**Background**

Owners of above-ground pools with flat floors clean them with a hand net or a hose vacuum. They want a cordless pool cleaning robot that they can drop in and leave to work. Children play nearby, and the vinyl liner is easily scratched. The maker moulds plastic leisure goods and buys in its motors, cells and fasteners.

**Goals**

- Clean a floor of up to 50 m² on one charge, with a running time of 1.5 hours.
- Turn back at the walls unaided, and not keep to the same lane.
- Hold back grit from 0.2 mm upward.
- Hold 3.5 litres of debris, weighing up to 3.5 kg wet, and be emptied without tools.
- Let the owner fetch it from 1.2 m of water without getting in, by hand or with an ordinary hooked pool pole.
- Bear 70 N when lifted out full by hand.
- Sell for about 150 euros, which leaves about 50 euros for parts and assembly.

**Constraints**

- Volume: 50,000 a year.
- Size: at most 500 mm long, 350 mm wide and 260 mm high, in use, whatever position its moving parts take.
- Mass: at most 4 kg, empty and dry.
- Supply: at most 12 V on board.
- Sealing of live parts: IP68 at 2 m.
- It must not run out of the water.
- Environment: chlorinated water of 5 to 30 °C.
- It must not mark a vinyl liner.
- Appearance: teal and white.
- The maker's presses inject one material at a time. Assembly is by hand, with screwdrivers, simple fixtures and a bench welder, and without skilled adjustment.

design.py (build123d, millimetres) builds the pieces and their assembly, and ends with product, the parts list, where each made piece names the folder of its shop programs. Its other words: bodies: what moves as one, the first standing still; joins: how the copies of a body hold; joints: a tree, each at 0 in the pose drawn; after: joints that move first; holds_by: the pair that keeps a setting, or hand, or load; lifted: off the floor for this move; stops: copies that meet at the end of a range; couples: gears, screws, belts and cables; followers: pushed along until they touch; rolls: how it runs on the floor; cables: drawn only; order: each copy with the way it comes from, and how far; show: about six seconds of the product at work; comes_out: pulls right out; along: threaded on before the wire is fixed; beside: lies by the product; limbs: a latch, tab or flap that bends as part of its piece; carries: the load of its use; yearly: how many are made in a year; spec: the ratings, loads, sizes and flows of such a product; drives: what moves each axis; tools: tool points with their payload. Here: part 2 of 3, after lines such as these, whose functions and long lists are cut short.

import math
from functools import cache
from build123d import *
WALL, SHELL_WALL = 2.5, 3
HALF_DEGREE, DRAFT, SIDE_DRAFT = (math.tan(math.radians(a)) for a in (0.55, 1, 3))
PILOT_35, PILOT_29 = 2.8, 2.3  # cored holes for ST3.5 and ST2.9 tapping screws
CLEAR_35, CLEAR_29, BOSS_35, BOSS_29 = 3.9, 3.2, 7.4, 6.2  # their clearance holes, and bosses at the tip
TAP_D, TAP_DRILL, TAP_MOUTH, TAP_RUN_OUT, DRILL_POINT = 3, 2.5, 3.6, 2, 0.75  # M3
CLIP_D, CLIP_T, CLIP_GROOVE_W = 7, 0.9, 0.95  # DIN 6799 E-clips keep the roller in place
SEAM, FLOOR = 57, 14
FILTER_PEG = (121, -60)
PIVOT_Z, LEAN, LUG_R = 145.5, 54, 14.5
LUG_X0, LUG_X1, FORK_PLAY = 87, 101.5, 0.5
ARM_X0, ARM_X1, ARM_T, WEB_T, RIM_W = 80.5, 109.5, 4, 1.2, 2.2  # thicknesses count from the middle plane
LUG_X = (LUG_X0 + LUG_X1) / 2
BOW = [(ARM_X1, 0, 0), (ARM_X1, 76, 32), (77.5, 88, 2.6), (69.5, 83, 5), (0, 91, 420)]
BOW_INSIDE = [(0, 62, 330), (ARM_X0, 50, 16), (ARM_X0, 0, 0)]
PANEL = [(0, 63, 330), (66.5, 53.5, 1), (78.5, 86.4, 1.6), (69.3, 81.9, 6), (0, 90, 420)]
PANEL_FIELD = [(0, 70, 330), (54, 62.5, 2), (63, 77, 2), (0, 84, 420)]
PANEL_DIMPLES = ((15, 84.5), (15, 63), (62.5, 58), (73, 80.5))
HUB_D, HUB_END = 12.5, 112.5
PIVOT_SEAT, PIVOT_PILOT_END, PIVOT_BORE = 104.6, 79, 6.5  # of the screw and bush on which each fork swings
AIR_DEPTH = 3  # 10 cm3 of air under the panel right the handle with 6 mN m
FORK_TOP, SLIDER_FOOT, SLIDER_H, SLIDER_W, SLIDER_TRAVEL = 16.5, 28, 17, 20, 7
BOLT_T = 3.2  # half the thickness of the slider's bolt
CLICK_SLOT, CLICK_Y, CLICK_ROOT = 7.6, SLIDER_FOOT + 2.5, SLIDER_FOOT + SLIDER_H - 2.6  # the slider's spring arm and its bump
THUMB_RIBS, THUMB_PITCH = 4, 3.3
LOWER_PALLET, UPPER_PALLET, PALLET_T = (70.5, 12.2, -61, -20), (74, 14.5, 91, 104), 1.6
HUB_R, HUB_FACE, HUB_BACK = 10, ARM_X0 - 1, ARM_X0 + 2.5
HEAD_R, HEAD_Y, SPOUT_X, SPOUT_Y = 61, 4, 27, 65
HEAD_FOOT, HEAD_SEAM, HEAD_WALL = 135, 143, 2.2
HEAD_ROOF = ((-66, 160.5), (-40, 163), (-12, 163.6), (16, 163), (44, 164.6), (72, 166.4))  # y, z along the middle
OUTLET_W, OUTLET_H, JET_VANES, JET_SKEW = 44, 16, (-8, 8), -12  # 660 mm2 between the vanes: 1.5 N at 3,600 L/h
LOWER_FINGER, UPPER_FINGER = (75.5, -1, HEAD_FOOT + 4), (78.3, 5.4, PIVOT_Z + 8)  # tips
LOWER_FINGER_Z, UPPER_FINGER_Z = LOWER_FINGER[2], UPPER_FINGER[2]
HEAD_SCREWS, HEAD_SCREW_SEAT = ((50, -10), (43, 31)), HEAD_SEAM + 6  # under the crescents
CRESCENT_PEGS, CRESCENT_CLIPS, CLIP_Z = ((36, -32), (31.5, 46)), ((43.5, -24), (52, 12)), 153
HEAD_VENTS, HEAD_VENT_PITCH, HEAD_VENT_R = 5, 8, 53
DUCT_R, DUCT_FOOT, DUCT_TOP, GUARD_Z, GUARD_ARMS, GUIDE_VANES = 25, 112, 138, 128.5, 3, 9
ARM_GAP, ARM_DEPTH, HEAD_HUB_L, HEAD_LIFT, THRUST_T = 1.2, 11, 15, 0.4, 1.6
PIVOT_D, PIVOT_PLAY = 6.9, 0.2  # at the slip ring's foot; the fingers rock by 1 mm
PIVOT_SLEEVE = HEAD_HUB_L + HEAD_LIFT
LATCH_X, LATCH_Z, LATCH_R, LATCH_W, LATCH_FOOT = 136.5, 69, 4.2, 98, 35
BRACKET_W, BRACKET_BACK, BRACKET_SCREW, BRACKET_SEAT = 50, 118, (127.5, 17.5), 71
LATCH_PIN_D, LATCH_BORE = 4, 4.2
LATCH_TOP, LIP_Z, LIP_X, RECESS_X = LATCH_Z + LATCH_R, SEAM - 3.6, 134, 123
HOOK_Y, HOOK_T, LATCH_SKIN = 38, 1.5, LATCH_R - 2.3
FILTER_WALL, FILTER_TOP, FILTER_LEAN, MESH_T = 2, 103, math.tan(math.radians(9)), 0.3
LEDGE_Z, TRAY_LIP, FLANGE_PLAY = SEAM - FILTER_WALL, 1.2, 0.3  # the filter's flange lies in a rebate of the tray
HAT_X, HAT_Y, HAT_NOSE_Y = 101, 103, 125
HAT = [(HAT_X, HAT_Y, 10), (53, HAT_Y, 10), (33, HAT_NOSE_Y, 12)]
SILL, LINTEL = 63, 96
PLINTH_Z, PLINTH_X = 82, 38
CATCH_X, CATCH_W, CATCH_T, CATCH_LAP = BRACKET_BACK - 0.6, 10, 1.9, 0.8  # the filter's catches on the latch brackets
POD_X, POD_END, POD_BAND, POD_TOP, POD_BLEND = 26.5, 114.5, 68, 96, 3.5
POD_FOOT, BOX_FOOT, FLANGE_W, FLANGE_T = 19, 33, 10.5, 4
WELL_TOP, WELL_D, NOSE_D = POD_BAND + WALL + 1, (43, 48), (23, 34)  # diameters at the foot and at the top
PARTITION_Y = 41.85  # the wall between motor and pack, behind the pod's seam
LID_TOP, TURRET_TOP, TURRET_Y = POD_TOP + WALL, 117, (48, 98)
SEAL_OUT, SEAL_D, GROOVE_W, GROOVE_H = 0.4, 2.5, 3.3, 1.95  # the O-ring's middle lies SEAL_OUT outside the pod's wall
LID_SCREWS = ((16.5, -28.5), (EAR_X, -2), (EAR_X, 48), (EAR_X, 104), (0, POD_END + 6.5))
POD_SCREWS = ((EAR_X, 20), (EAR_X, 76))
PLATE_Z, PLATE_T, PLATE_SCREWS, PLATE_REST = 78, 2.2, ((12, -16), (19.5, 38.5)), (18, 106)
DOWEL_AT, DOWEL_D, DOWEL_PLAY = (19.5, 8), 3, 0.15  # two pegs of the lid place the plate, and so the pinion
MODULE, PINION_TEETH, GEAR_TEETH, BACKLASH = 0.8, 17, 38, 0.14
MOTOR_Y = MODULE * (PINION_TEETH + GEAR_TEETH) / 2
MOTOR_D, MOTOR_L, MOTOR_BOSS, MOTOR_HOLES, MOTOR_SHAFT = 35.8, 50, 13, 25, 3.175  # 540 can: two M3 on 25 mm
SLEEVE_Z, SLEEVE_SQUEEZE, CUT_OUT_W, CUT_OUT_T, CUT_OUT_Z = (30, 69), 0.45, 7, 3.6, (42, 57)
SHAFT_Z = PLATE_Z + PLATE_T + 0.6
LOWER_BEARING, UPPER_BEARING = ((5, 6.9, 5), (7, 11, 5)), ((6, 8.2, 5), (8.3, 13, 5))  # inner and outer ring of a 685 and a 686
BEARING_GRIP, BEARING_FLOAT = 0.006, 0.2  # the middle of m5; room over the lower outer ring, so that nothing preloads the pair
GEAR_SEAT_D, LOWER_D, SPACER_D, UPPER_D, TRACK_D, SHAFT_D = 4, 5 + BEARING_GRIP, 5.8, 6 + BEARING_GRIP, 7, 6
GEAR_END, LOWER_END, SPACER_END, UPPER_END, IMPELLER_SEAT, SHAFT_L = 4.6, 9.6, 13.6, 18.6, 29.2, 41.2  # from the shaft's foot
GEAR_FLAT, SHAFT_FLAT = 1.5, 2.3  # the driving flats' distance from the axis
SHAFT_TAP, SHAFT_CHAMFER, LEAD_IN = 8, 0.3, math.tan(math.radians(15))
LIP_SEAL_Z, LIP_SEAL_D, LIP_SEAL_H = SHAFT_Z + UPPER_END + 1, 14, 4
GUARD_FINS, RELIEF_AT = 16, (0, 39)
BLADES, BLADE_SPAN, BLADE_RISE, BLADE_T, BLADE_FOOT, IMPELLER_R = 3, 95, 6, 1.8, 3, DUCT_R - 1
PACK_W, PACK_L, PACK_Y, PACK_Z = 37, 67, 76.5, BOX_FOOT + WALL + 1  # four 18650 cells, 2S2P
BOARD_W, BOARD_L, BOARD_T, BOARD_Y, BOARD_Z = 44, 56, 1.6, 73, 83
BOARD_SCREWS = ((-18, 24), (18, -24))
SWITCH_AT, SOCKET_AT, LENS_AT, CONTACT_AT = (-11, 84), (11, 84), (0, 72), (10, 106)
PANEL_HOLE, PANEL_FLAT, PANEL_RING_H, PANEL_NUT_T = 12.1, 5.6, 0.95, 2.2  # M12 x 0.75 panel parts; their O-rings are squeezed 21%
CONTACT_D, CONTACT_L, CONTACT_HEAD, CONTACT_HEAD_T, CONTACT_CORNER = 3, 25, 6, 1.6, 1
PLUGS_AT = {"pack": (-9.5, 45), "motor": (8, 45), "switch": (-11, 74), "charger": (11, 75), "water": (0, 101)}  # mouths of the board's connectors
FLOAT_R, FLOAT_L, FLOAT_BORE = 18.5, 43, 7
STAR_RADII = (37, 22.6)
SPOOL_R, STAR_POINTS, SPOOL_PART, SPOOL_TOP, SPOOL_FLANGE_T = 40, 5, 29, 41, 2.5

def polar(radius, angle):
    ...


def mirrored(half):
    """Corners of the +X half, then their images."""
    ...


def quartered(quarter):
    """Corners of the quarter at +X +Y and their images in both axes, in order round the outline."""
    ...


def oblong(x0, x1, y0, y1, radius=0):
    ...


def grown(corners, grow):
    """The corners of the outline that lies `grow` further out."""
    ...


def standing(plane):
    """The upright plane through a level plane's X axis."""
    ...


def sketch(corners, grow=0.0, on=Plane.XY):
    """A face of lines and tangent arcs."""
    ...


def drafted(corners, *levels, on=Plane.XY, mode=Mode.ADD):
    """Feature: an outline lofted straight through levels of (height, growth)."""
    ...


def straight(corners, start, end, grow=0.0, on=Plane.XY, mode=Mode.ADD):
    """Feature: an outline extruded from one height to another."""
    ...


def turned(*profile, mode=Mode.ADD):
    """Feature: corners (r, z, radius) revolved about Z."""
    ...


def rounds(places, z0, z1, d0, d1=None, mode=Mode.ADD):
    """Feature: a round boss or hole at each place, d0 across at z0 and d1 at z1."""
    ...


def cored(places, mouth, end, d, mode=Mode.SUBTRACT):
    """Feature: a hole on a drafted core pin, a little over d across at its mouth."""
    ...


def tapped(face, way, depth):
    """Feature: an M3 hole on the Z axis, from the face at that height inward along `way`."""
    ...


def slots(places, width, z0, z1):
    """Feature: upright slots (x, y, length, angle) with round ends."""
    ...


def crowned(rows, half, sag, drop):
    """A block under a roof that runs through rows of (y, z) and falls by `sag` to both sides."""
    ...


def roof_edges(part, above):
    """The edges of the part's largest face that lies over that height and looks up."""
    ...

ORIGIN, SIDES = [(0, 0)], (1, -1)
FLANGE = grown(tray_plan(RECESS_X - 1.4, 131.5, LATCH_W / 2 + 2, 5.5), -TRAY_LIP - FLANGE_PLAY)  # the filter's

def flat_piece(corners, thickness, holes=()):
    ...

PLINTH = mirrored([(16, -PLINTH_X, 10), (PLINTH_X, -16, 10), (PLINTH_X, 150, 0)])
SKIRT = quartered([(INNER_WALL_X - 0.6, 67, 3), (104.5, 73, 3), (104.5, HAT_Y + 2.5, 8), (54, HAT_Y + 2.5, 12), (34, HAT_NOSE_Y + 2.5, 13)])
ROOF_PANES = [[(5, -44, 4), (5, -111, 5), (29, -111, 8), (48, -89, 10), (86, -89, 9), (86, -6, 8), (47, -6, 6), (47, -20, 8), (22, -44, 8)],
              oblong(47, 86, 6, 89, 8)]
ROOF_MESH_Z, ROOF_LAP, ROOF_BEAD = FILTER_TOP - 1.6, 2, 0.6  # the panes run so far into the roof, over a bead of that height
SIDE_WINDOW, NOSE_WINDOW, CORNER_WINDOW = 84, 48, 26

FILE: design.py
WINDOWS = (*(((x, y), 0 if x > 0 else 180, SIDE_WINDOW) for x, y in quartered([(HAT_X, 48)])), ((0, -HAT_NOSE_Y), 270, NOSE_WINDOW),
           *(((x, y), 90 if y > 0 else 270, CORNER_WINDOW) for x, y in quartered([(74, HAT_Y)])))  # foot, facing, width
PANE_LAP = 2.5
CATCH_TIP = (BRACKET_BACK + CATCH_LAP, LATCH_TOP + CATCH_LAP + 0.1)
CATCH = [(CATCH_X - 0.2, SEAM), (CATCH_X, LATCH_TOP - 0.5), CATCH_TIP, (CATCH_X, LATCH_TOP + 4.5), (CATCH_X - CATCH_T + 0.2, LATCH_TOP + 4.5),
         (CATCH_X - CATCH_T - 0.2, SEAM)]


def pod_outline():
    return mirrored([(POD_X, -POD_X, POD_X), (POD_X, POD_END, 9)])


def hat_growth(z):
    return (SEAM - z) * FILTER_LEAN


def window_plane(foot, facing):
    """The upright plane through the foot of a filter wall: X runs along it, Y is the height."""
    x, y = polar(1, facing)
    return Plane((*foot, 0), (-y, x, 0), (x, y, 0))


def pane_plane(foot, facing):
    """The inside of a filter wall, in which its pane lies flush: X runs along it, Y up it."""
    upright = window_plane(foot, facing)
    return Plane(upright.from_local_coords((0, SEAM, -FILTER_WALL)), upright.x_dir, upright.z_dir + Vector(0, 0, FILTER_LEAN))


def window(width):
    return oblong(-width / 2, width / 2, SILL, LINTEL, 3)


def pane_outline(width):
    return oblong(-width / 2 - PANE_LAP, width / 2 + PANE_LAP, SILL - SEAM - PANE_LAP, LINTEL - SEAM + PANE_LAP + 0.5, 3)


def make_filter_frame():
    """Moulded round its panes, which the flow presses against the walls."""
    roof, panes = FILTER_TOP - FILTER_WALL, [[(way * x, y, r) for x, y, r in pane] for pane in ROOF_PANES for way in SIDES]
    with BuildPart() as room:
        drafted(quartered(HAT), *((z, hat_growth(z) - FILTER_WALL) for z in (LEDGE_Z, roof)))
        drafted(PLINTH, (PLINTH_Z - FILTER_WALL, FILTER_WALL), (FILTER_TOP, FILTER_WALL + 0.8), mode=Mode.SUBTRACT)
    with BuildPart() as frame:
        drafted(quartered(HAT), (SEAM, 0), (FILTER_TOP, hat_growth(FILTER_TOP)))
        drafted(PLINTH, (PLINTH_Z, 0), (FILTER_TOP, 0.8), mode=Mode.SUBTRACT)
        straight(FLANGE, LEDGE_Z, SEAM)
        add(room.part, mode=Mode.SUBTRACT)
        with BuildPart():  # skirt under the flange
            straight(SKIRT, LEDGE_Z - 1, LEDGE_Z)
            straight(SKIRT, LEDGE_Z - 1, LEDGE_Z, -1.2, mode=Mode.SUBTRACT)
        # the collar shuts on the pod's flange, and the suction keeps it there
        drafted(pod_outline(), (PLINTH_Z, 2.3), (POD_TOP - FLANGE_T, 2.1))
        for pane in panes:
            straight(pane, roof - ROOF_BEAD, roof, ROOF_LAP)
        buttons = mirrored([(PLINTH_X + 9.5, 0)])  # where the roof's bars meet the plinth
        rounds(buttons, roof - 2, roof, 9, 11.6)
        rounds(buttons, roof, FILTER_TOP, 6, 8.6, Mode.SUBTRACT)
        for way in (1, -1):  # catches that keep the filter in the shell while the tray is off
            straight(oblong(way * (CATCH_X - 0.2), way * RECESS_X, -CATCH_W / 2 - 0.2, CATCH_W / 2 + 0.2), LEDGE_Z, SEAM, mode=Mode.SUBTRACT)
            with BuildPart():
                straight([(way * x, z) for x, z in CATCH], -CATCH_W, CATCH_W, on=Plane.XZ)
                drafted(oblong(way * 100, way * 130, -CATCH_W / 2, CATCH_W / 2), (SEAM, 0), (80, -0.25), mode=Mode.INTERSECT)
        with BuildPart(mode=Mode.SUBTRACT):
            drafted(pod_outline(), (PLINTH_Z - FILTER_WALL, 0.45), (POD_TOP - FLANGE_T, 0.25))
            rounds(mirrored([FILTER_PEG]), LEDGE_Z, SEAM, 4.2)
            for pane in panes:
                straight(pane, roof - ROOF_BEAD, FILTER_TOP)
                straight(pane, ROOF_MESH_Z, ROOF_MESH_Z + MESH_T, ROOF_LAP)
            for foot, facing, width in WINDOWS:
                straight(pane_outline(width), -0.2, MESH_T, on=pane_plane(foot, facing))
                straight(window(width), -9, 0.5, on=window_plane(foot, facing))
    return frame.part


def make_roof_mesh():
    return flat_piece(grown(ROOF_PANES[0], ROOF_LAP), MESH_T)  # polyester, 180 micron


def make_rear_mesh():
    return flat_piece(grown(ROOF_PANES[1], ROOF_LAP), MESH_T)


def make_side_mesh():
    return flat_piece(pane_outline(SIDE_WINDOW), MESH_T)


def make_nose_mesh():
    return flat_piece(pane_outline(NOSE_WINDOW), MESH_T)


def make_corner_mesh():
    return flat_piece(pane_outline(CORNER_WINDOW), MESH_T)


# Where the panes lie in the frame
ROOF_SEATS = (Pos(0, 0, ROOF_MESH_Z), Pos(0, 0, ROOF_MESH_Z + MESH_T) * Rot(0, 180, 0))
WALL_SEATS = [pane_plane(foot, facing).location for foot, facing, _ in WINDOWS]


def make_latch_bracket():
    """In place on the +X side, about the latch pin's axis."""
    back, half = BRACKET_BACK - LATCH_X, BRACKET_W / 2 - 0.3
    with BuildPart() as bracket:
        straight([(back + 0.06, -LATCH_R), (LATCH_R, -LATCH_R, 2.2), (LATCH_R - 0.1, LATCH_R), (back + 0.06, LATCH_R), (back, -0.2)],
                 -half - 1, half + 1, on=Plane.XZ)
        drafted(oblong(back - 1, LATCH_R + 1, -half, half), (-LATCH_R, -0.06), (-0.2, 0), (LATCH_R, -0.06), mode=Mode.INTERSECT)
        drafted(oblong(back + 2, -LATCH_R, 2.4 - half, half - 2.4, 1), (-LATCH_R, 0.15), (BRACKET_SEAT - LATCH_Z, 0), mode=Mode.SUBTRACT)
        for way in (1, -1):  # a pocketed wing behind each of the latch's knuckles
            wing = oblong(back + 0.1, -LATCH_R - 0.8, way * (half - 1.6), way * (LATCH_W / 2 - 0.5), 1.5)
            drafted(wing, (-LATCH_R, -0.06), (-0.2, 0), (LATCH_R, -0.06))
            drafted(wing, (-LATCH_R, -1.55), (BRACKET_SEAT - LATCH_Z, -1.7), mode=Mode.SUBTRACT)
        for y in (-9, 9):
            drafted(oblong(back + 1, -3, y - 0.7, y + 0.7), (-LATCH_R, 0), (BRACKET_SEAT - LATCH_Z, 0.1))
        rounds([(BRACKET_SCREW[0] - LATCH_X, way * BRACKET_SCREW[1]) for way in (1, -1)], 0, LATCH_R, CLEAR_35, mode=Mode.SUBTRACT)
        Cylinder(LATCH_BORE / 2, BRACKET_W, rotation=(90, 0, 0), mode=Mode.SUBTRACT)
    return bracket.part


def make_latch_pin():
    # free in both bores, and kept in by two ribs of the shell
    with BuildPart() as pin:
        Cylinder(LATCH_PIN_D / 2, LATCH_W)
    return pin.part


GRIP, GRIP_RIBS, PLATE_RIBS = oblong(-38, 38, LATCH_FOOT - LATCH_Z - 10, -14.5, 7), (25, 30), (40, 45)


def make_latch():
    """In place on the +X side, about its pin's axis."""
    foot, skin, half, knuckle = LATCH_FOOT - LATCH_Z, LATCH_SKIN, LATCH_W / 2, BRACKET_W / 2 + 0.1
    hook_x, hook_z = LIP_X - LATCH_X, LIP_Z - LATCH_Z
    with BuildPart() as latch:
        straight([(-half, foot, 4), (half, foot, 4), (half, LATCH_R, 0), (-half, LATCH_R, 0)], skin, LATCH_R, on=Plane.YZ)
        drafted(GRIP, (LATCH_R, 0), (LATCH_R + 7.5, -4), (LATCH_R + 9, -5.8), on=Plane.YZ)
        with BuildPart(mode=Mode.SUBTRACT):  # the grip's hollow, with ribs at both ends
            drafted(GRIP, (skin, -1.4), (LATCH_R + 6.7, -6.1), on=Plane.YZ)
            for y, _ in mirrored([(y, 0) for y in GRIP_RIBS]):
                drafted(oblong(y - 0.5, y + 0.5, foot + 1.5, 0), (skin, 0), (LATCH_R + 7, 0.17), on=Plane.YZ, mode=Mode.SUBTRACT)
        for y, _ in mirrored([(y, 0) for y in PLATE_RIBS]):
            drafted(oblong(y - 0.5, y + 0.5, foot + 3, hook_z - 4.5), (skin - 2, 0), (skin, 0.1), on=Plane.YZ)
        straight([(-20, foot), (LATCH_R, foot), (20, foot + 2), (20, foot - 10), (-20, foot - 10)], -half, half, on=Plane.XZ, mode=Mode.SUBTRACT)
        straight([(-2, 0), (LATCH_R + 1, 0), (LATCH_R + 1, LATCH_R + 1), (-2, LATCH_R + 1)], -half, half, on=Plane.XZ, mode=Mode.SUBTRACT)
        for way in (1, -1):
            with Locations((0, way * (knuckle + half) / 2, 0)):  # knuckles
                Cylinder(LATCH_R, half - knuckle, rotation=(90, 0, 0))
            straight(oblong(0, skin + 0.5, -LATCH_R, -2), way * knuckle, way * half, on=Plane.XZ)
            # the hook's bead snaps behind the tray's lip
            straight([(skin + 0.5, hook_z), (hook_x - 1.75, hook_z), (hook_x - 2.6, hook_z + 0.8), (hook_x - 3.4, hook_z + 0.8),
                      (hook_x - 4.8, hook_z - 0.8), (hook_x - 4.8, hook_z - HOOK_T + 0.2), (skin + 0.5, hook_z - HOOK_T - 0.1)],
                     way * HOOK_Y, way * (half - 1), on=Plane.XZ)
        straight(oblong(-knuckle, knuckle, -LATCH_R - 0.7, LATCH_R + 1), -LATCH_R - 1, LATCH_R + 1, on=Plane.YZ, mode=Mode.SUBTRACT)
        Cylinder(LATCH_BORE / 2, LATCH_W, rotation=(90, 0, 0), mode=Mode.SUBTRACT)
    return latch.part


# ---------------------------------------------------------------- handle: Y runs up the arms from the pivot axis, Z toward the panel

def two_sided(corners, half, mode=Mode.ADD):
    """Feature: an outline drafted both ways from the parting plane."""
    return drafted(corners, (-half, -half * DRAFT), (0, 0), (half, -half * DRAFT), mode=mode)


def on_hub(radius, angle):
    """(y, z) on the +X hub, at an angle from the panel's side toward the arm."""
    return polar(radius, angle)[::-1]


def hub_arc(radius, start, end):
    """Corners of an arc about the pivot."""
    knee = on_hub(radius / math.cos(math.radians(end - start) / 2), (start + end) / 2)
    return [on_hub(radius, start), (*knee, radius), on_hub(radius, end)]


def pallets():
    """Dead-beat escapement on the +X hub. Both working faces are arcs about the pivot, so no finger can push the handle aside.
    The head's lower finger lands on the outside of the lower pallet, and is held until the robot has way and drag lays the handle
    back by 33 degrees. The upper finger then rests inside the upper pallet until, at a wall, the handle has risen to 25 degrees."""
    with BuildPart() as both:
        reach, r, start, end = LOWER_PALLET
        outside, inside = hub_arc(r + PALLET_T, start, end), hub_arc(r, end, start)
        straight([*outside, *inside], reach, ARM_X0, on=Plane.YZ)
        with BuildPart():  # its web leans inward, so that the mould's far half reaches under the pallet
            straight([(outside[0][0] - 0.1, 0), *outside, inside[0], (inside[0][0] + 0.2, 0)], ARM_X0 - 2, HUB_BACK, on=Plane.YZ)
            straight([(HUB_FACE, 0), (HUB_BACK, 0), (HUB_BACK - 0.26, 15), (HUB_FACE - 0.2, 15)], -15, 15, on=Plane.XZ, mode=Mode.INTERSECT)
        reach, r, start, end = UPPER_PALLET
        with BuildPart():  # its straight toe holds the finger while the handle lies on its stop
            straight([*hub_arc(r + PALLET_T, start, end), *hub_arc(r, end, start), (r + 0.1, ARM_T + 1), (r + PALLET_T - 0.1, ARM_T + 1)],
                     reach, HUB_BACK - 1, on=Plane.YZ)
            two_sided(oblong(reach, HUB_BACK - 1, 0, 20), 8, Mode.INTERSECT)
        straight([(3.3, -1.4), (3.2, 5), (0.4, 5), (-3.2, 1.4), (-3.3, -5), (-0.4, -5)], PIVOT_PILOT_END - 1.2, ARM_X0 + 1,
                 on=Plane.YZ)  # boss over the screw's tip
    return both.part


def make_handle():
    outline = [*BOW, *((-x, y, r) for x, y, r in BOW[-2::-1]), *((-x, y, r) for x, y, r in BOW_INSIDE[:0:-1]), *BOW_INSIDE]
    fork0, fork1 = LUG_X0 - FORK_PLAY, LUG_X1 + FORK_PLAY
    with BuildPart() as arm:  # hubs of the +X fork
        with Locations((ARM_X0, 0, 0)):
            Cylinder(HUB_R, 8, rotation=(0, 90, 0))
        two_sided(oblong(HUB_FACE, HUB_BACK, -12, 12), 11, Mode.INTERSECT)
        with Locations(((ARM_X0 + HUB_END) / 2, 0, 0)):
            Cylinder(HUB_D / 2, HUB_END - ARM_X0, rotation=(0, 90, 0))
    with BuildPart() as gap:
        drafted(oblong(fork0, fork1, -12, FORK_TOP), (-11, 0.2), (0, 0), (11, 0.2))
        track = mirrored([(3.8, 10), (3.8, SLIDER_FOOT - SLIDER_TRAVEL), (5.2, SLIDER_FOOT - SLIDER_TRAVEL), (5.2, SLIDER_FOOT + SLIDER_H - 2)])
        drafted([(LUG_X + x, y) for x, y in track], (-5, 0.1), (0, 0), (5, 0.1))
        with Locations((HUB_END, 0, 0)):
            Cylinder(HUB_D / 2 - 2, 2 * (HUB_END - PIVOT_SEAT), rotation=(0, 90, 0))
            Cylinder(CLEAR_35 / 2, 2 * (HUB_END - LUG_X), rotation=(0, 90, 0))
            Cylinder(PILOT_35 / 2, 2 * (HUB_END - PIVOT_PILOT_END), rotation=(0, 90, 0))
    with BuildPart() as recess:  # both faces of the +X arm are hollowed down to the web
        drafted(outline, (WEB_T, -RIM_W - 0.05), (ARM_T, -RIM_W + 0.05))
        drafted([(fork0 - 1.8, 0), (fork0 - 1.8, SLIDER_FOOT - SLIDER_TRAVEL - 0.2), (fork1 + 1.8, SLIDER_FOOT - SLIDER_TRAVEL - 0.2),
                 (fork1 + 1.8, 0), (120, 0), (120, 95), (83, 95), (60.4, 33), (60.4, 0)], (0, -0.1), (ARM_T, 0), mode=Mode.INTERSECT)
        ridge_y = CLICK_Y - SLIDER_TRAVEL / 2  # the slider clicks over this ridge
        drafted(oblong(LUG_X + SLIDER_W / 2 + 0.35, ARM_X1, ridge_y - 2.85, ridge_y + 2.85, 1.2), (0, 0.04), (ARM_T, -0.04), mode=Mode.SUBTRACT)
    with BuildPart() as handle:
        two_sided(outline, ARM_T)
        add([r.mirror(plane) if plane else r for r in (recess.part, recess.part.mirror(Plane.XY)) for plane in (None, Plane.YZ)],
            mode=Mode.SUBTRACT)
        drafted(mirrored(PANEL), (ARM_T - AIR_DEPTH, -1.3), (ARM_T, -1.2), mode=Mode.SUBTRACT)  # air room that floats the handle
        drafted(mirrored(PANEL), (-ARM_T, -1.2), (ARM_T - AIR_DEPTH - WALL, -1.4), mode=Mode.SUBTRACT)
        add([arm.part, arm.part.mirror(Plane.YZ)])
        add([pallets().rotate(Axis.Y, turn) for turn in (0, 180)])
        add([gap.part, gap.part.mirror(Plane.YZ)], mode=Mode.SUBTRACT)
    return handle.part


def make_handle_bush():
    # clamped between a fork's prongs, it turns in the lug
    length, r = LUG_X1 - LUG_X0 + 2 * FORK_PLAY, PIVOT_BORE / 2 - 0.15
    with BuildPart() as bush:
        turned((2, 0), (r, 0), (r - length * HALF_DEGREE, length), (2 - length * HALF_DEGREE, length))
    return bush.part


def make_handle_panel():
    """Z = 0 lies on the handle's face."""
    with BuildPart() as panel:
        straight(mirrored(PANEL), 0, 1.8)
        drafted(mirrored(PANEL_FIELD), (1.8, 0), (2.2, -0.4))
        with BuildPart():  # locating lip
            straight(mirrored(PANEL), -1.5, 0, -1.4)
            straight(mirrored(PANEL), -1.5, 0, -2.6, mode=Mode.SUBTRACT)
        rounds(mirrored(PANEL_DIMPLES), 0.9, 1.8, 2.2, mode=Mode.SUBTRACT)
    return panel.part


def make_slider_half():
    """Two of these, welded through the arm's slot, lock the handle upright for carrying."""
    under, face, top = WEB_T + 0.2, WEB_T + 2.2, SLIDER_FOOT + SLIDER_H
    with BuildPart() as half:
        straight(oblong(-SLIDER_W / 2, SLIDER_W / 2, SLIDER_FOOT, top, 1.2), under, face)
        straight(oblong(-5, 5, SLIDER_FOOT, top - 2), 0, under)
        straight(oblong(-3.6, 3.6, LUG_R + 1, SLIDER_FOOT), 0, BOLT_T)
        for k in range(THUMB_RIBS):
            y = SLIDER_FOOT + 2.8 + THUMB_PITCH * k
            drafted(oblong(-5.5, 5.5, y, y + 1.6), (face, 0), (face + 0.9, -0.3))
        window = SLIDER_FOOT + 4.5 + THUMB_PITCH
        straight(oblong(-2.5, 2.5, window, window + 1.5), under, face, mode=Mode.SUBTRACT)
        rounds([(SLIDER_W / 2 - 0.45, CLICK_Y)], under, face, 3)
        slots([(-CLICK_SLOT, SLIDER_FOOT + SLIDER_H / 2, 13, 90), (CLICK_SLOT - 0.1, CLICK_ROOT - 8.5, 18, 90)], 1.4, 0, face)
        rounds([(2.4, top - 6)], -1.2, 0, 2)  # peg and socket
        rounds([(-2.4, top - 6)], 0, 1.5, 2.1, mode=Mode.SUBTRACT)
    return half.part


# ---------------------------------------------------------------- jet head

def head_plan():
    """A circle that runs out to the spout along two tangents."""
    reach = math.hypot(SPOUT_X, SPOUT_Y - HEAD_Y)
    turn = math.atan2(SPOUT_Y - HEAD_Y, SPOUT_X) - math.acos(HEAD_R / reach)
    return mirrored([(HEAD_R, HEAD_Y - HEAD_R + 1.5, HEAD_R - 2.5), (HEAD_R, HEAD_Y + HEAD_R * math.tan(turn / 2), HEAD_R - 0.5),
                     (SPOUT_X, SPOUT_Y, 5)])


def head_roof(drop):
    return crowned(HEAD_ROOF, 70, 4.4, drop)


def finger(tip, width, neck):
    """Plan of a finger, which meets the handle's pallets."""
    tip_x, tip_y, _ = tip
    return [(HEAD_R - 3, tip_y - 15), (HEAD_R + 3.5, tip_y - neck / 2, 8), (tip_x, tip_y - width / 2, 1), (tip_x, tip_y + width / 2, 1),
            (HEAD_R + 3.5, tip_y + neck / 2, 8), (HEAD_R - 3, tip_y + 15)]


def make_head_base():
    collar = DUCT_R + 2.9
    with BuildPart() as base:
        drafted(head_plan(), (HEAD_FOOT, -1.2), (HEAD_FOOT + 1.2, -0.1), (LOWER_FINGER_Z, 0), (HEAD_SEAM, -0.1))
        drafted(finger(LOWER_FINGER, 7, 9), (HEAD_FOOT, -0.1), (LOWER_FINGER_Z, 0))
        with BuildPart(mode=Mode.SUBTRACT):
            drafted(head_plan(), (HEAD_FOOT + HEAD_WALL, -HEAD_WALL - 0.3), (HEAD_SEAM, -HEAD_WALL))
            rounds(ORIGIN, HEAD_FOOT, HEAD_SEAM, 2 * collar + 4.2, 2 * collar + 4, Mode.SUBTRACT)
            rounds(mirrored(HEAD_SCREWS), HEAD_FOOT, HEAD_SEAM + 1, BOSS_29 + 0.2, BOSS_29, Mode.SUBTRACT)
        rounds(ORIGIN, HEAD_FOOT, HEAD_SEAM, 2 * collar + 0.2, 2 * collar, Mode.SUBTRACT)
        with BuildPart():  # hub on three arms, which bear a lift by the head (70 N) at 12 MPa, and bosses for the cap
            foot = DUCT_TOP + ARM_GAP
            rounds(ORIGIN, DUCT_TOP, DUCT_TOP + HEAD_HUB_L, 13, 12.6)
            with BuildPart(mode=Mode.PRIVATE) as arm:
                straight([(5, foot), (collar + 1, foot), (collar + 1, HEAD_SEAM), (5, foot + ARM_DEPTH + 0.5)], -2, 2, on=Plane.XZ)
                drafted(oblong(0, collar + 2, -1.1, 1.1), (foot, 0.15), (foot + ARM_DEPTH + 1, 0), mode=Mode.INTERSECT)
            add([arm.part.rotate(Axis.Z, 90 + k * 360 / GUARD_ARMS) for k in range(GUARD_ARMS)])
            bore = PIVOT_D + PIVOT_PLAY
            rounds(ORIGIN, DUCT_TOP, DUCT_TOP + HEAD_HUB_L, bore, bore + 2 * HALF_DEGREE * HEAD_HUB_L, Mode.SUBTRACT)
            rounds(mirrored(HEAD_SCREWS), HEAD_SEAM - 1, HEAD_SEAM + 4, 6.22, 6.1)
        cored(mirrored(HEAD_SCREWS), HEAD_SEAM + 4, HEAD_FOOT + 1.8, PILOT_29)
    return base.part


CRESCENT = [(22, -48.5, 1.5), (59, -32.5, 48), (59, 22.5, 52), (25.5, 60.5, 1), (24.5, 42, 26), (42.5, 17, 38), (42.5, -25, 34),
            (21, -39.5, 1.5)]
CRESCENT_SINK, CLIP_FOOT, PRISE_NOTCHES = 0.9, CLIP_Z - 2.2, (-12, 18)
CLIP_HOLE = oblong(-2.3, 0, -2.7, 2.7)


def clip_planes(sides=(1,)):
    """One for each clip of the crescents on those sides: X runs inward from the face that the clip hooks under."""
    return [Plane((side * x, y, 0), (-side, 0, 0), (0, 0, 1)) for x, y in CRESCENT_CLIPS for side in sides]

@cache
def cap_form(inset):
    with BuildPart() as form:
        levels = ((HEAD_SEAM - 1, -inset), (170, -inset - 0.5)) if inset else ((HEAD_SEAM, -0.2), (UPPER_FINGER_Z, 0), (170, -0.4))
        drafted(head_plan(), *levels)
        add(head_roof(inset * 1.15), mode=Mode.INTERSECT)
        if not inset:
            fillet(roof_edges(form.part, 150), 1.2)
    return form.part


def outlet(grow=0.0):
    return grown([(-OUTLET_W / 2 - 0.2, HEAD_SEAM - 1, 0), (OUTLET_W / 2 + 0.2, HEAD_SEAM - 1, 0),
                  (OUTLET_W / 2 - 0.1, HEAD_SEAM + OUTLET_H, 2), (0.1 - OUTLET_W / 2, HEAD_SEAM + OUTLET_H, 2)], grow)


def make_head_cap():
    with BuildPart() as room:
        add(cap_form(HEAD_WALL))
        with BuildPart(mode=Mode.SUBTRACT):
            rounds(mirrored(HEAD_SCREWS), HEAD_SEAM + 4, 170, 9.4, 10)
            rounds(mirrored(CRESCENT_PEGS), 154, 170, 6, 6.4)
            for plane in clip_planes((1, -1)):
                drafted(oblong(0.12, 1.8, -3.5, 3.5), (CLIP_Z, 0), (170, 0.17), on=plane)
            for x in JET_VANES:  # skewed vanes: with the swirl that is left, they turn the head anticlockwise with about 12 mN m
                drafted(oblong(-0.7, 0.7, -22, 0), (HEAD_SEAM + 0.5, 0), (170, 0.3),
                        on=Plane.XY.rotated((0, 0, JET_SKEW)).move(Location((x, SPOUT_Y - 4, 0))))
    with BuildPart() as cap:
        add(cap_form(0))
        drafted(finger(UPPER_FINGER, 2.6, 10), (UPPER_FINGER_Z, 0), (UPPER_FINGER_Z + 3, -0.1))
        add(room.part, mode=Mode.SUBTRACT)
        straight(outlet(), -SPOUT_Y + 3.2, -SPOUT_Y - 1, on=Plane.XZ, mode=Mode.SUBTRACT)
        with BuildPart(mode=Mode.SUBTRACT):  # seats of both crescents
            for way in (1, -1):
                straight([(way * x, y, r) for x, y, r in CRESCENT], 155, 170)
            add(head_roof(CRESCENT_SINK), mode=Mode.SUBTRACT)
        with BuildPart(mode=Mode.SUBTRACT):
            rounds(mirrored(HEAD_SCREWS), HEAD_SCREW_SEAT, 170, 6, 6.5)
            rounds(mirrored(HEAD_SCREWS), HEAD_SEAM, HEAD_SCREW_SEAT, CLEAR_29)
            rounds(mirrored(CRESCENT_PEGS), CLIP_FOOT, 170, 3)
            for plane in clip_planes((1, -1)):
                straight(CLIP_HOLE, 156, 170, on=plane)
        across = [(k - HEAD_VENTS // 2) * HEAD_VENT_PITCH for k in range(HEAD_VENTS)]
        slots([(x, HEAD_Y - math.sqrt(HEAD_VENT_R**2 - x**2), 4, 90) for x in across], 2, 155, 170)
    return cap.part


def make_right_crescent():
    with BuildPart() as crescent:
        straight(CRESCENT, 150, 170, -0.15)
        for angle in PRISE_NOTCHES:  # notches for a blade
            straight(oblong(HEAD_R - 3.6, HEAD_R + 2, -4, 4), 150, 170, on=Plane.XY.rotated((0, 0, angle)), mode=Mode.SUBTRACT)
        add(head_roof(-0.8), mode=Mode.INTERSECT)
        with BuildPart(mode=Mode.SUBTRACT):
            add(head_roof(CRESCENT_SINK - 0.06))
            rounds(CRESCENT_PEGS, CLIP_FOOT, 170, 2.7, 3.05, Mode.SUBTRACT)
            for plane in clip_planes():  # clips, 0.5 deep, whose ramps let go when the crescent is prised up
                with BuildPart(mode=Mode.SUBTRACT):
                    straight([(-0.1, CLIP_Z + 0.05), (0.6, CLIP_Z - 0.35), (0.6, CLIP_Z - 0.6), (-0.4, CLIP_FOOT), (-1.15, CLIP_FOOT),
                              (-1.4, 165),
                              (-0.25, 165)], -3, 3, on=standing(plane))
                    drafted(oblong(-3, 3, -2.1, 2.1), (150, 0), (165, 0.15), on=plane, mode=Mode.INTERSECT)
    return crescent.part


def make_left_crescent():
    with BuildPart() as crescent:
        add(make_right_crescent())
        mirror(about=Plane.YZ, mode=Mode.REPLACE)
    return crescent.part


def make_slip_ring():
    # journal of the head; the pump lifts the head against its flange
    top = PIVOT_SLEEVE + THRUST_T
    with BuildPart() as ring:
        turned((1.85, 0), (PIVOT_D / 2, 0), (PIVOT_D / 2 + HALF_DEGREE * PIVOT_SLEEVE, PIVOT_SLEEVE), (6, PIVOT_SLEEVE), (6, top), (2.05, top))
    return ring.part


# ---------------------------------------------------------------- cord floats

def float_half(lip):
    """Half of a float from its seam at Z = 0; `lip` gives it the tongue, else it takes the step."""
    top, bore, wall = FLOAT_L / 2, FLOAT_BORE / 2, 1.8
    step, seat = (-1.2, FLOAT_R - 0.95) if lip else (1.4, FLOAT_R - 0.9)
    joint = [(FLOAT_R - wall, step), (seat, step), (seat, 0)]
    with BuildPart() as half:
        turned((bore, 0), (bore + 1.4, 0), (bore + 2, top - wall), (FLOAT_R - wall - 1.4, top - wall, 10.2), (FLOAT_R - wall - 0.03, 2),
               *joint, (FLOAT_R, 0), (FLOAT_R - 1.5, top, 12.8), (bore + 0.3, top, 0.8))
    return half.part


def make_float_top():
    return float_half(False)


def make_float_bottom():
    return float_half(True)


def make_spool():
    """The star wheel that a pole hook catches, on the drum for the spare cord."""
    star = [polar(STAR_RADII[k % 2], k * 180 / STAR_POINTS) for k in range(2 * STAR_POINTS)]
    with BuildPart() as spool:
        drafted(star, (SPOOL_PART, 1), (SPOOL_TOP - 1, 0.85))
        drafted(star, (SPOOL_PART, -1), (SPOOL_TOP - 1, -0.85), mode=Mode.SUBTRACT)
        turned((SPOOL_R - 3, SPOOL_PART), (SPOOL_R, SPOOL_PART), (SPOOL_R - 0.15, SPOOL_PART + 6.5, 1.2),
               (SPOOL_R - 2.85, SPOOL_PART + 6.5, 1.2))
        turned((FLOAT_R - 2.6, SPOOL_FLANGE_T), (FLOAT_R - 0.5, SPOOL_FLANGE_T), (FLOAT_R + 1.7, SPOOL_PART),
               (FLOAT_R + 1.6, SPOOL_PART + 5), (FLOAT_R - 0.33, SPOOL_PART + 5))
        rounds(star, SPOOL_PART, SPOOL_TOP, 6.6, 6.3)
        cored(star, SPOOL_TOP, SPOOL_PART, 3)
    return spool.part


def make_spool_flange():
    """Its slits nip the cord at the length that the pool needs."""
    with BuildPart() as flange:
        straight(quartered([(23, 0, 0), (32, 1.6, 1), (32, 8, 4), (0, 26, 22)]), 0, SPOOL_FLANGE_T)
        # spigot that enters the drum
        turned((FLOAT_R - 4.4, SPOOL_FLANGE_T), (FLOAT_R - 2.65, SPOOL_FLANGE_T), (FLOAT_R - 2.7, SPOOL_FLANGE_T + 2.5),
               (FLOAT_R - 4.3, SPOOL_FLANGE_T + 2.5))
        rounds(ORIGIN, 0, SPOOL_FLANGE_T, FLOAT_BORE, mode=Mode.SUBTRACT)
    return flange.part


# ---------------------------------------------------------------- power pod

def cell_box(inset):
    with BuildPart() as box:
        drafted(oblong(-22.4, 22.4, MOTOR_Y + 8, POD_END - 1.5, 5), (BOX_FOOT + inset, -inset), (WELL_TOP, 0.8 - inset))
        fillet(box.faces().sort_by(Axis.Z)[0].edges(), POD_BLEND - inset)
    return box.part


def across_pod(z0, z1, half0, half1):
    """Feature: a slab in the plane of the pod's seam, with its half thickness at two heights."""
    straight([(PARTITION_Y + y, z) for y, z in mirrored([(half0, z0), (half1, z1)])], -POD_X, POD_X, on=Plane.YZ)


@cache
def pod_form(inset):
    with BuildPart() as form:
        add(cell_box(inset))
        if not inset:
            with BuildPart(mode=Mode.SUBTRACT):  # seam between the motor's well and the cell box
                across_pod(BOX_FOOT, WELL_TOP, 0.9, 0.5)
                add(cell_box(0.7), mode=Mode.SUBTRACT)
        drafted(pod_outline(), (POD_BAND + inset, -0.5 - inset), (POD_TOP + bool(inset), -inset))
        for y, (foot_d, top_d) in ((MOTOR_Y, WELL_D), (2, NOSE_D)):  # the motor's well, and the nose through which its leads rise
            with BuildPart() as well:
                rounds([(0, y)], POD_FOOT + inset, WELL_TOP, foot_d - 2 * inset, top_d - 2 * inset)
                fillet(well.faces().sort_by(Axis.Z)[0].edges(), POD_BLEND - inset)
    return form.part


def make_pod():
    flange_z = POD_TOP - FLANGE_T
    with BuildPart() as pod:
        add(pod_form(0))
        with BuildPart():
            drafted(pod_outline(), (flange_z, FLANGE_W - 0.1), (POD_TOP, FLANGE_W))
            rounds(mirrored(LID_SCREWS), PLINTH_Z + 2.5, flange_z, BOSS_29, BOSS_29 + 0.2)
        add(pod_form(WALL), mode=Mode.SUBTRACT)
        with BuildPart():  # the partition shields the pack from the motor; the pack's leads cross its shoulder
            across_pod(POD_FOOT, PLATE_Z - 1, 1.05, 0.5)
            straight(mirrored([(POD_X, POD_FOOT), (POD_X, POD_BAND + WALL), (14, POD_BAND + WALL), (13, PLATE_Z - 1)]), -50, 0, on=Plane.XZ,
                     mode=Mode.INTERSECT)
            add(pod_form(WALL / 2), mode=Mode.INTERSECT)
        with BuildPart(mode=Mode.SUBTRACT):  # ring round the gate
            rounds([(0, MOTOR_Y)], POD_FOOT, POD_FOOT + 0.4, 7)
            rounds([(0, MOTOR_Y)], POD_FOOT, POD_FOOT + 0.4, 5, mode=Mode.SUBTRACT)
        with BuildPart(mode=Mode.SUBTRACT):  # groove: the O-ring is squeezed 22% and fills 76% of it
            straight(pod_outline(), POD_TOP - GROOVE_H, POD_TOP, SEAL_OUT + GROOVE_W / 2)
            straight(pod_outline(), POD_TOP - GROOVE_H, POD_TOP, SEAL_OUT - GROOVE_W / 2, mode=Mode.SUBTRACT)
        cored(mirrored(LID_SCREWS), POD_TOP, PLINTH_Z + 4.5, PILOT_29)
        rounds(mirrored(POD_SCREWS), flange_z, POD_TOP, CLEAR_35, mode=Mode.SUBTRACT)
    return pod.part


def make_motor_sleeve():
    # Heat-conducting silicone (2 W/mK), stretched 2.5% on the can and squeezed 11 to 23% by the well's wet wall. A flat leaves air
    # toward the pack, and a channel holds the thermal cut-out on the can
    can = MOTOR_D / 2
    well = lambda z: WELL_D[0] / 2 - WALL + (WELL_D[1] - WELL_D[0]) / 2 * (z - POD_FOOT - WALL) / (WELL_TOP - POD_FOOT - WALL)
    with BuildPart() as sleeve:
        rounds(ORIGIN, *SLEEVE_Z, *(2 * well(z) for z in SLEEVE_Z))
        straight(oblong(-CUT_OUT_W / 2 - 1.6, CUT_OUT_W / 2 + 1.6, -can - CUT_OUT_T - 1.4, 0, 1.5), *SLEEVE_Z)
        with BuildPart(mode=Mode.SUBTRACT):
            straight(oblong(-can, can, can + 0.7, 2 * can), *SLEEVE_Z)
            straight(oblong(0.2 - CUT_OUT_W / 2, CUT_OUT_W / 2 - 0.2, 0.3 - can - CUT_OUT_T, 0, 0.5), *SLEEVE_Z)
            rounds(ORIGIN, *SLEEVE_Z, MOTOR_D - 2 * SLEEVE_SQUEEZE)
    return sleeve.part


TURRET = oblong(1 - POD_X, POD_X - 1, *TURRET_Y, 9)  # wide enough for a socket spanner, 22 across, on each panel nut


def crush_ribs(d, z0, z1):
    """Feature: six ribs that stand 0.08 into the seat of a bearing of that diameter."""
    rounds([polar(d / 2 + 0.52, 30 + 60 * k) for k in range(6)], z0, z1, 1.2)


def make_pod_lid():
    # holds both bearings and both shaft seals in one tower, and the panel parts
    contacts, posts, plate = mirrored([CONTACT_AT]), mirrored([*PLATE_SCREWS, PLATE_REST]), PLATE_Z + PLATE_T
    foot, land, seat = SHAFT_Z + GEAR_END + BEARING_FLOAT, SHAFT_Z + LOWER_END + BEARING_FLOAT, SHAFT_Z + SPACER_END
    lower, upper, seal = LOWER_BEARING[1][1] / 2 + 0.03, UPPER_BEARING[1][1] / 2 + 0.03, LIP_SEAL_D / 2
    mouth = LIP_SEAL_Z + 2 * LIP_SEAL_H
    with BuildPart() as lid:
        straight(pod_outline(), POD_TOP, LID_TOP, FLANGE_W)
        drafted(TURRET, (LID_TOP, 0), (TURRET_TOP, -0.4))
        drafted(TURRET, (POD_TOP, -WALL), (TURRET_TOP - WALL, -WALL - 0.4), mode=Mode.SUBTRACT)
        turned((0, foot), (7.6, foot), (8.6, POD_TOP), (9.5, LID_TOP), (9.3, mouth + 0.6), (0, mouth + 0.6))
        for k in range(GUARD_FINS):  # they stand 8.4 apart under the duct, and keep fingers off the impeller
            drafted(oblong(DUCT_R, DUCT_R + 4, -0.6, 0.6), (LID_TOP, 0.2), (DUCT_FOOT - 0.3, 0),
                    on=Plane.XY.rotated((0, 0, (k + 0.5) * 360 / GUARD_FINS)))
        rounds(contacts, LID_TOP, TURRET_TOP, 8.2, 7.8)
        rounds(posts, plate, POD_TOP, 6, 6.4)
        rounds(mirrored([DOWEL_AT]), plate + 0.5, POD_TOP, 3.8, 4.2)
        rounds(mirrored([DOWEL_AT]), PLATE_Z, plate + 0.5, DOWEL_D)
        rounds(mirrored([DOWEL_AT]), PLATE_Z - 1, PLATE_Z, DOWEL_D - 1, DOWEL_D)
        with BuildPart():  # this ring keeps the pinion on its shaft
            rounds([(0, MOTOR_Y)], PINION_Z + PINION_W + 0.8, POD_TOP, 8, 8.2)
            rounds([(0, MOTOR_Y)], PINION_Z + PINION_W + 0.8, POD_TOP, 5.2, 5, Mode.SUBTRACT)
        with BuildPart(mode=Mode.SUBTRACT):
            turned((0, foot), (lower + 0.4, foot), (lower + 0.05, foot + 0.5), (lower, land), (4.75, land), (4.7, seat), (upper, seat),
                   (upper + 0.07, LIP_SEAL_Z), (seal - 0.14, LIP_SEAL_Z), (seal - 0.05, mouth), (seal + 0.4, mouth + 0.6), (0, mouth + 0.6))
            cored(posts, plate, POD_TOP, PILOT_29, Mode.ADD)
            rounds(mirrored(LID_SCREWS), POD_TOP, LID_TOP, CLEAR_29)
            rounds(mirrored(POD_SCREWS), POD_TOP, LID_TOP, CLEAR_35)
            rounds([RELIEF_AT], POD_TOP, LID_TOP, 5)
            with Locations(SWITCH_AT, SOCKET_AT):  # the flats keep both from turning with their nuts
                d_shape(PANEL_HOLE, PANEL_FLAT + 0.05, TURRET_TOP - WALL, TURRET_TOP, Mode.ADD)
            rounds([SWITCH_AT, SOCKET_AT], TURRET_TOP - PANEL_RING_H, TURRET_TOP, PANEL_HOLE + 3)
            rounds([LENS_AT], TURRET_TOP - WALL, TURRET_TOP, 4.1)
            cored(contacts, POD_TOP, TURRET_TOP, CONTACT_D + 0.4, Mode.ADD)
        crush_ribs(LOWER_BEARING[1][1], foot + 1, land)
        crush_ribs(UPPER_BEARING[1][1], seat, seat + UPPER_BEARING[1][2] - 1)
    return lid.part


BOARD_POSTS = [(x, BOARD_Y + y) for x, y in BOARD_SCREWS]
LEAD_X, LEAD_Y = 21, 26  # notches in the motor plate for the leads


def make_motor_plate():
    # glass-filled, for the motor's heat; it carries motor, board and pack
    top, (x, y) = PLATE_Z + PLATE_T, DOWEL_AT
    with BuildPart() as plate:
        straight(pod_outline(), PLATE_Z, top, -WALL - 0.7)
        rounds(BOARD_POSTS, top, BOARD_Z, 6.2, 6.1)
        rounds(BOARD_POSTS, PLATE_Z - 3.5, PLATE_Z, 6, 6.2)
        for way in (1, -1):  # ribs over the pack
            drafted(oblong(way * 14, way * 15.4, BOARD_Y - BOARD_L / 2, BOARD_Y + BOARD_L / 2), (PLATE_Z - 3.5, 0), (PLATE_Z, 0.1))
        with BuildPart(mode=Mode.SUBTRACT):
            rounds([(0, MOTOR_Y)], PLATE_Z, top, MOTOR_BOSS + 0.1)
            rounds(mirrored([(MOTOR_HOLES / 2, MOTOR_Y), *PLATE_SCREWS]), PLATE_Z, top, 3.3)
            rounds([(x, y)], PLATE_Z, top, DOWEL_D + DOWEL_PLAY)
            cored(BOARD_POSTS, BOARD_Z, PLATE_Z - 3.5, PILOT_29 + 0.2, Mode.ADD)
            for way in (1, -1):
                straight(oblong(way * (LEAD_X - 2), way * POD_X, LEAD_Y - 7, LEAD_Y + 7, 1.5), PLATE_Z, top)
        slots([(-x, y, DOWEL_D + 0.8)], DOWEL_D + DOWEL_PLAY, PLATE_Z, top)
    return plate.part


def toothed(teeth):
    """Face of an involute spur gear, 20 degrees, with a tooth on +X."""
    pitch = MODULE * teeth / 2
    base, root, tip = pitch * math.cos(math.radians(20)), pitch - 1.25 * MODULE, pitch + MODULE
    involute = lambda r: math.tan(a := math.acos(min(base / r, 1))) - a
    half = lambda r: (math.pi * MODULE / 2 - BACKLASH / 2) / (2 * pitch) + involute(pitch) - involute(r)
    at = lambda r, angle: Vector(r * math.cos(angle), r * math.sin(angle))
    start, step, edges = max(base, root), 2 * math.pi / teeth, []
    for k in range(teeth):
        for way in (-1, 1):
            edges.append(Edge.make_three_point_arc(*(at(r, k * step + way * half(r)) for r in (start, (start + tip) / 2, tip))))
            if root < start:
                edges.append(Edge.make_line(at(root, k * step + way * half(root)), at(start, k * step + way * half(start))))
        edges.append(Edge.make_line(at(tip, k * step - half(tip)), at(tip, k * step + half(tip))))
        edges.append(Edge.make_line(at(root, k * step + half(root)), at(root, (k + 1) * step - half(root))))
    return Face(Wire(edges))


def d_shape(diameter, flat, z0, z1, mode, draft=0.0):
    """Feature: a round with one flat, which faces +X; a draft widens it toward z0."""
    wider = (z1 - z0) * draft
    with BuildPart(mode=Mode.PRIVATE) as shape:
        rounds(ORIGIN, z0, z1, diameter + 2 * wider, diameter if draft else None)
        straight([(flat + wider, z0), (diameter, z0), (diameter, z1), (flat, z1)], -diameter, diameter, on=Plane.XZ, mode=Mode.SUBTRACT)
    add(shape.part, mode=mode)


GEAR_W, PINION_W, PINION_Z, MOTOR_FLAT = 6, 8, PLATE_Z + 5, 1.2


GEAR_FOOT = PINION_Z - SHAFT_Z  # of the teeth, over the hub's end


def make_gear():
    top, web = GEAR_FOOT + GEAR_W, GEAR_END - 0.6
    with BuildPart() as gear:
        extrude(Plane.XY.offset(GEAR_FOOT) * toothed(GEAR_TEETH), GEAR_W, dir=(0, 0, 1))
        rounds(ORIGIN, web, top, 23.8, 24.2, Mode.SUBTRACT)
        turned((0, 0), (4.3, 0), (4.4, GEAR_FOOT), (3.3, web), (3.3, GEAR_END), (0, GEAR_END))
        d_shape(GEAR_SEAT_D - 0.1, GEAR_FLAT, 0, GEAR_END, Mode.SUBTRACT)
    return gear.part


def make_pinion():
    # driven by the flat of a 540 motor's 1/8 inch shaft, and shut in between the flat's shoulder and the lid
    with BuildPart() as pinion:
        extrude(toothed(PINION_TEETH), PINION_W, dir=(0, 0, 1))
        d_shape(MOTOR_SHAFT - 0.04, MOTOR_FLAT, 0, PINION_W, Mode.SUBTRACT)
    return pinion.part


def gear_end(track_d=TRACK_D):
    """(d, z) from the shaft's foot up to the seals' track."""
    edge = SHAFT_CHAMFER
    return [(GEAR_SEAT_D - 2 * edge, 0), (GEAR_SEAT_D, edge), (GEAR_SEAT_D, GEAR_END), (LOWER_D - 2 * edge, GEAR_END),
            (LOWER_D, GEAR_END + edge), (LOWER_D, LOWER_END), (SPACER_D, LOWER_END), (SPACER_D, SPACER_END - 0.4), (UPPER_D, SPACER_END),
            (UPPER_D, UPPER_END), (track_d, UPPER_END)]


def impeller_end(track_d=TRACK_D):
    """(d, z) from the shaft's tip down to the seals' track. Their lips clear the flat, and ride up a cone of 15 degrees."""
    return [(SHAFT_D - 2 * SHAFT_CHAMFER, SHAFT_L), (SHAFT_D, SHAFT_L - SHAFT_CHAMFER), (SHAFT_D, IMPELLER_SEAT),
            (track_d, IMPELLER_SEAT - (track_d - SHAFT_D) / 2 / LEAD_IN)]


def make_impeller_shaft():
    # runs in a 685 and a 686 ball bearing; the seals' track is plunge-ground to Ra 0.4
    with BuildPart() as shaft:
        turned((0, 0), *((d / 2, z) for d, z in (*gear_end(), *impeller_end()[::-1])), (0, SHAFT_L))
        tapped(SHAFT_L, -1, SHAFT_TAP)
        for flat, z0, z1 in ((GEAR_FLAT, 0, GEAR_END), (SHAFT_FLAT, IMPELLER_SEAT, SHAFT_L)):
            straight(oblong(flat, SHAFT_D, -SHAFT_D, SHAFT_D), z0, z1, mode=Mode.SUBTRACT)
    return shaft.part


def blade_sweep(r0, r1, under, over, spare=0):
    """A screw surface's band between two heights over the blade's underside."""
    sections = []
    for k in range(5):
        angle = -spare + (BLADE_SPAN + 2 * spare) * k / 4
        z = BLADE_FOOT + BLADE_RISE * angle / BLADE_SPAN
        sections.append(sketch(oblong(r0, r1, z + under, z + over), on=Plane.XZ.rotated((0, 0, -angle))))
    return Solid.make_loft([s.outer_wire() for s in sections])


IMPELLER_HUB, IMPELLER_WAIST = SHAFT_L - IMPELLER_SEAT + 2, BLADE_FOOT + (BLADE_RISE + BLADE_T) / 2


def make_impeller():
    # turning anticlockwise, seen from above, it lifts 3,600 L/h into the head at 2,700 rpm, and takes 45 mN m with its seals
    with BuildPart() as impeller:
        turned((0, 0), (5.5, 0), (5.6, IMPELLER_WAIST), (5.5, IMPELLER_HUB), (0, IMPELLER_HUB))
        add([blade_sweep(5, IMPELLER_R, 0, BLADE_T).rotate(Axis.Z, k * 360 / BLADES) for k in range(BLADES)])
        d_shape(SHAFT_D + 0.02, SHAFT_FLAT + 0.01, 0, SHAFT_L - IMPELLER_SEAT, Mode.SUBTRACT, HALF_DEGREE)
        rounds(ORIGIN, 0, IMPELLER_HUB, TAP_D + 0.3, mode=Mode.SUBTRACT)
    return impeller.part


def make_water_contact():
    """Z = 0 is the underside of the head."""
    with BuildPart() as contact:
        turned((0, -CONTACT_L), (CONTACT_D / 2, -CONTACT_L), (CONTACT_D / 2, 0), (CONTACT_HEAD / 2, 0),
               (CONTACT_HEAD / 2, CONTACT_HEAD_T, CONTACT_CORNER), (0, CONTACT_HEAD_T))
    return contact.part


def make_light_pipe():
    """Z = 0 lies on the lid."""
    with BuildPart() as pipe:
        turned((0, -29), (1.7, -29), (2, -WALL), (2, 0), (2.8, 0), (2.8, 1.5), (2, 1.5), (1.9, 8, 1.5), (0, 8))
    return pipe.part


def make_socket_cap():
    """Z = 0 lies on the socket's flange; the plug seals in its mouth."""
    with BuildPart() as cap:
        turned((2.6, -4), (4.1, -4), (4.85, -3), (4.85, 0), (7.2, 0), (7.2, 2, 1), (0, 2), (0, 0), (2.6, 0))
        drafted(oblong(-5, 5, -1, 1, 0.9), (2, 0), (7.5, -0.2))
    return cap.part


BOARD = oblong(-BOARD_W / 2, BOARD_W / 2, -BOARD_L / 2, BOARD_L / 2, 2)
PACK_PAD, FLOOR_PAD_T, TOP_PAD_T = oblong(-13, 13, -24, 24, 3), 1.5, 6


def make_control_board():
    # holes for the pegs of the Micro-Fit headers
    pegs = [(PLUGS_AT[name][0], PLUGS_AT[name][1] - BOARD_Y + way * 4.7, 3) for name, way in (("pack", 1), ("motor", 1), ("switch", -1))]
    return flat_piece(BOARD, BOARD_T, [(x, y, CLEAR_29) for x, y in BOARD_SCREWS] + pegs)


def make_floor_pad():
    return flat_piece(PACK_PAD, FLOOR_PAD_T)


def make_top_pad():
    return flat_piece(PACK_PAD, TOP_PAD_T)


# ---------------------------------------------------------------- bought parts

def make_screw(d, length, tapping=True):
    """Cross-recessed pan head: ISO 7049 if tapping, else ISO 7045."""
    head, high = (1.9 * d, 0.83 * d) if tapping else (5.6, 2.4)
    tip = [(0.1 * d, -length), (d / 2, 0.8 * d - length)] if tapping else [(0.38 * d, -length), (d / 2, 0.36 - length)]
    with BuildPart() as screw:
        turned((0, -length), *tip, (d / 2, 0), (head / 2, 0), (head / 2, 0.5 * high), (0.31 * head, high), (0, high))
        for angle in (0, 90):
            with Locations((0, 0, high)):
                Box(0.52 * head, 0.22 * d, 1.2 * high, rotation=(0, 0, angle), mode=Mode.SUBTRACT)
    return screw.part


def make_ring(bore, outside, width):
    """A washer, or one ring of a ball bearing."""
    with BuildPart() as ring:
        turned(*oblong(bore / 2, outside / 2, 0, width))
    return ring.part


def make_e_clip():
    """DIN 6799, open toward +X."""
    with BuildPart() as clip:
        add(make_ring(CLIP_D, 2 * CLIP_D, CLIP_T))
        straight(oblong(0, CLIP_D, -2.9, 2.9), 0, CLIP_T, mode=Mode.SUBTRACT)
    return clip.part


def make_pin(d, length):
    """ISO 2338."""
    with BuildPart() as pin:
        rounds(ORIGIN, 0, length, d)
        chamfer(pin.edges().filter_by(GeomType.CIRCLE), d / 10)
    return pin.part


def make_motor():
    """Z = 0 is the mounting face."""
    with BuildPart() as motor:
        turned((1.65, -MOTOR_L - 4), (6.5, -MOTOR_L - 4), (6.5, -MOTOR_L), (MOTOR_D / 2, -MOTOR_L), (MOTOR_D / 2, 0, 1.5),
               (MOTOR_BOSS / 2, 0), (MOTOR_BOSS / 2, 4), (1.65, 4))
        with Locations(*[(way * 7, -11, -MOTOR_L - 2.5) for way in (1, -1)]):
            Box(3, 0.6, 5)
        rounds(mirrored([(MOTOR_HOLES / 2, 0)]), -5, 0, 3, mode=Mode.SUBTRACT)
    return motor.part


def make_motor_shaft():
    with BuildPart() as shaft:
        rounds(ORIGIN, -MOTOR_L - 4, 5, MOTOR_SHAFT)
        d_shape(MOTOR_SHAFT, MOTOR_FLAT, 5, 14.5, Mode.ADD)
    return shaft.part


def make_cut_out():
    """On the motor's can, with a tag at each end."""
    z0, z1 = CUT_OUT_Z
    with BuildPart() as cut_out:
        straight(oblong(-CUT_OUT_W / 2, CUT_OUT_W / 2, -CUT_OUT_T, 0, 0.6), z0, z1)
        rounds([(0, -CUT_OUT_T / 2)], z0 - 3, z1 + 3, 1)
    return cut_out.part


def make_lip_seal():
    r, outside = TRACK_D / 2, LIP_SEAL_D / 2
    with BuildPart() as seal:
        turned((r + 0.6, 0), (outside, 0), (outside, LIP_SEAL_H), (outside - 0.9, LIP_SEAL_H), (outside - 0.9, 1), (r + 1.6, 1),
               (r + 1.5, 3.2), (r + 0.5, 3.2), (r - 0.1, 2.4), (r + 0.6, 1.5))
    return seal.part


def make_relief_vent():
    # water presses it onto the lid; gas passes through it, and a cell that vents blows it off
    with BuildPart() as vent:
        rounds(ORIGIN, 0, 0.3, 10)
    return vent.part


def make_pod_seal():
    with BuildPart() as seal:
        path = sketch(pod_outline(), SEAL_OUT).outer_wire()
        with BuildSketch(Plane(path @ 0, z_dir=path % 0)):
            Circle(SEAL_D / 2)
        sweep(path=path)
    return seal.part


def make_panel_seal():
    with BuildPart() as seal:
        Torus(6.6, 0.6)
    return seal.part


def make_panel_nut():
    with BuildPart() as nut:
        with BuildSketch():
            RegularPolygon(7, 6, major_radius=False, rotation=30)
            Circle(6, mode=Mode.SUBTRACT)
        extrude(amount=PANEL_NUT_T)
    return nut.part


def make_battery_pack():
    with BuildPart() as pack:
        straight(oblong(-PACK_W / 2, PACK_W / 2, 0, PACK_W, 9), -PACK_L / 2, PACK_L / 2, on=Plane.XZ)
    return pack.part


def make_switch():
    """12 mm panel part; Z = 0 lies on the lid."""
    with BuildPart() as switch:
        turned((0, -15), (6, -15), (6, 0), (8, 0), (8, 2, 0.8), (4.6, 2), (4.6, 6.5, 2), (0, 6.5))
        straight(oblong(PANEL_FLAT, 6, -6, 6), -15, -PANEL_RING_H, mode=Mode.SUBTRACT)
        with Locations((0, 0, -17)), GridLocations(6, 0, 2, 1):
            Box(0.6, 2.8, 4)
    return switch.part


def make_socket():
    """12 mm panel part with two pins; Z = 0 lies on the lid."""
    with BuildPart() as socket:
        turned((0, -12), (6, -12), (6, 0), (8, 0), (8, 2), (4.5, 2), (4.5, -7), (0, -7))
        straight(oblong(PANEL_FLAT, 6, -6, 6), -12, -PANEL_RING_H, mode=Mode.SUBTRACT)
        rounds(mirrored([(2, 0)]), -7, -2.5, 1.5)
        with Locations((0, 0, -14)), GridLocations(6, 0, 2, 1):
            Box(0.6, 2.8, 4)
    return socket.part


# ---------------------------------------------------------------- assembly

UPSIDE_DOWN = Rot(180, 0, 0)
# name, side, end, turn of the spokes
WHEELS = (("front right", 1, -1, 28), ("front left", -1, -1, 0), ("rear right", 1, 1, 10), ("rear left", -1, 1, 14))
HANDLE = Pos(0, 0, PIVOT_Z) * Rot(90 - LEAN, 0, 0)


def copies(name, count):
    return [f"{name}-{k + 1}" for k in range(count)]


def lead(d, colour, *points):
    return {"d": d, "finish": f"{colour} plastic", "through": [["frame", list(at), list(way)] for at, way in points]}


def plugged(name, across, way):
    """The end of a lead in one of the board's connectors."""
    x, y = PLUGS_AT[name]
    return (x + across, y + way * 3.5, BOARD_Z + BOARD_T + 2.5), (0, way, 0)
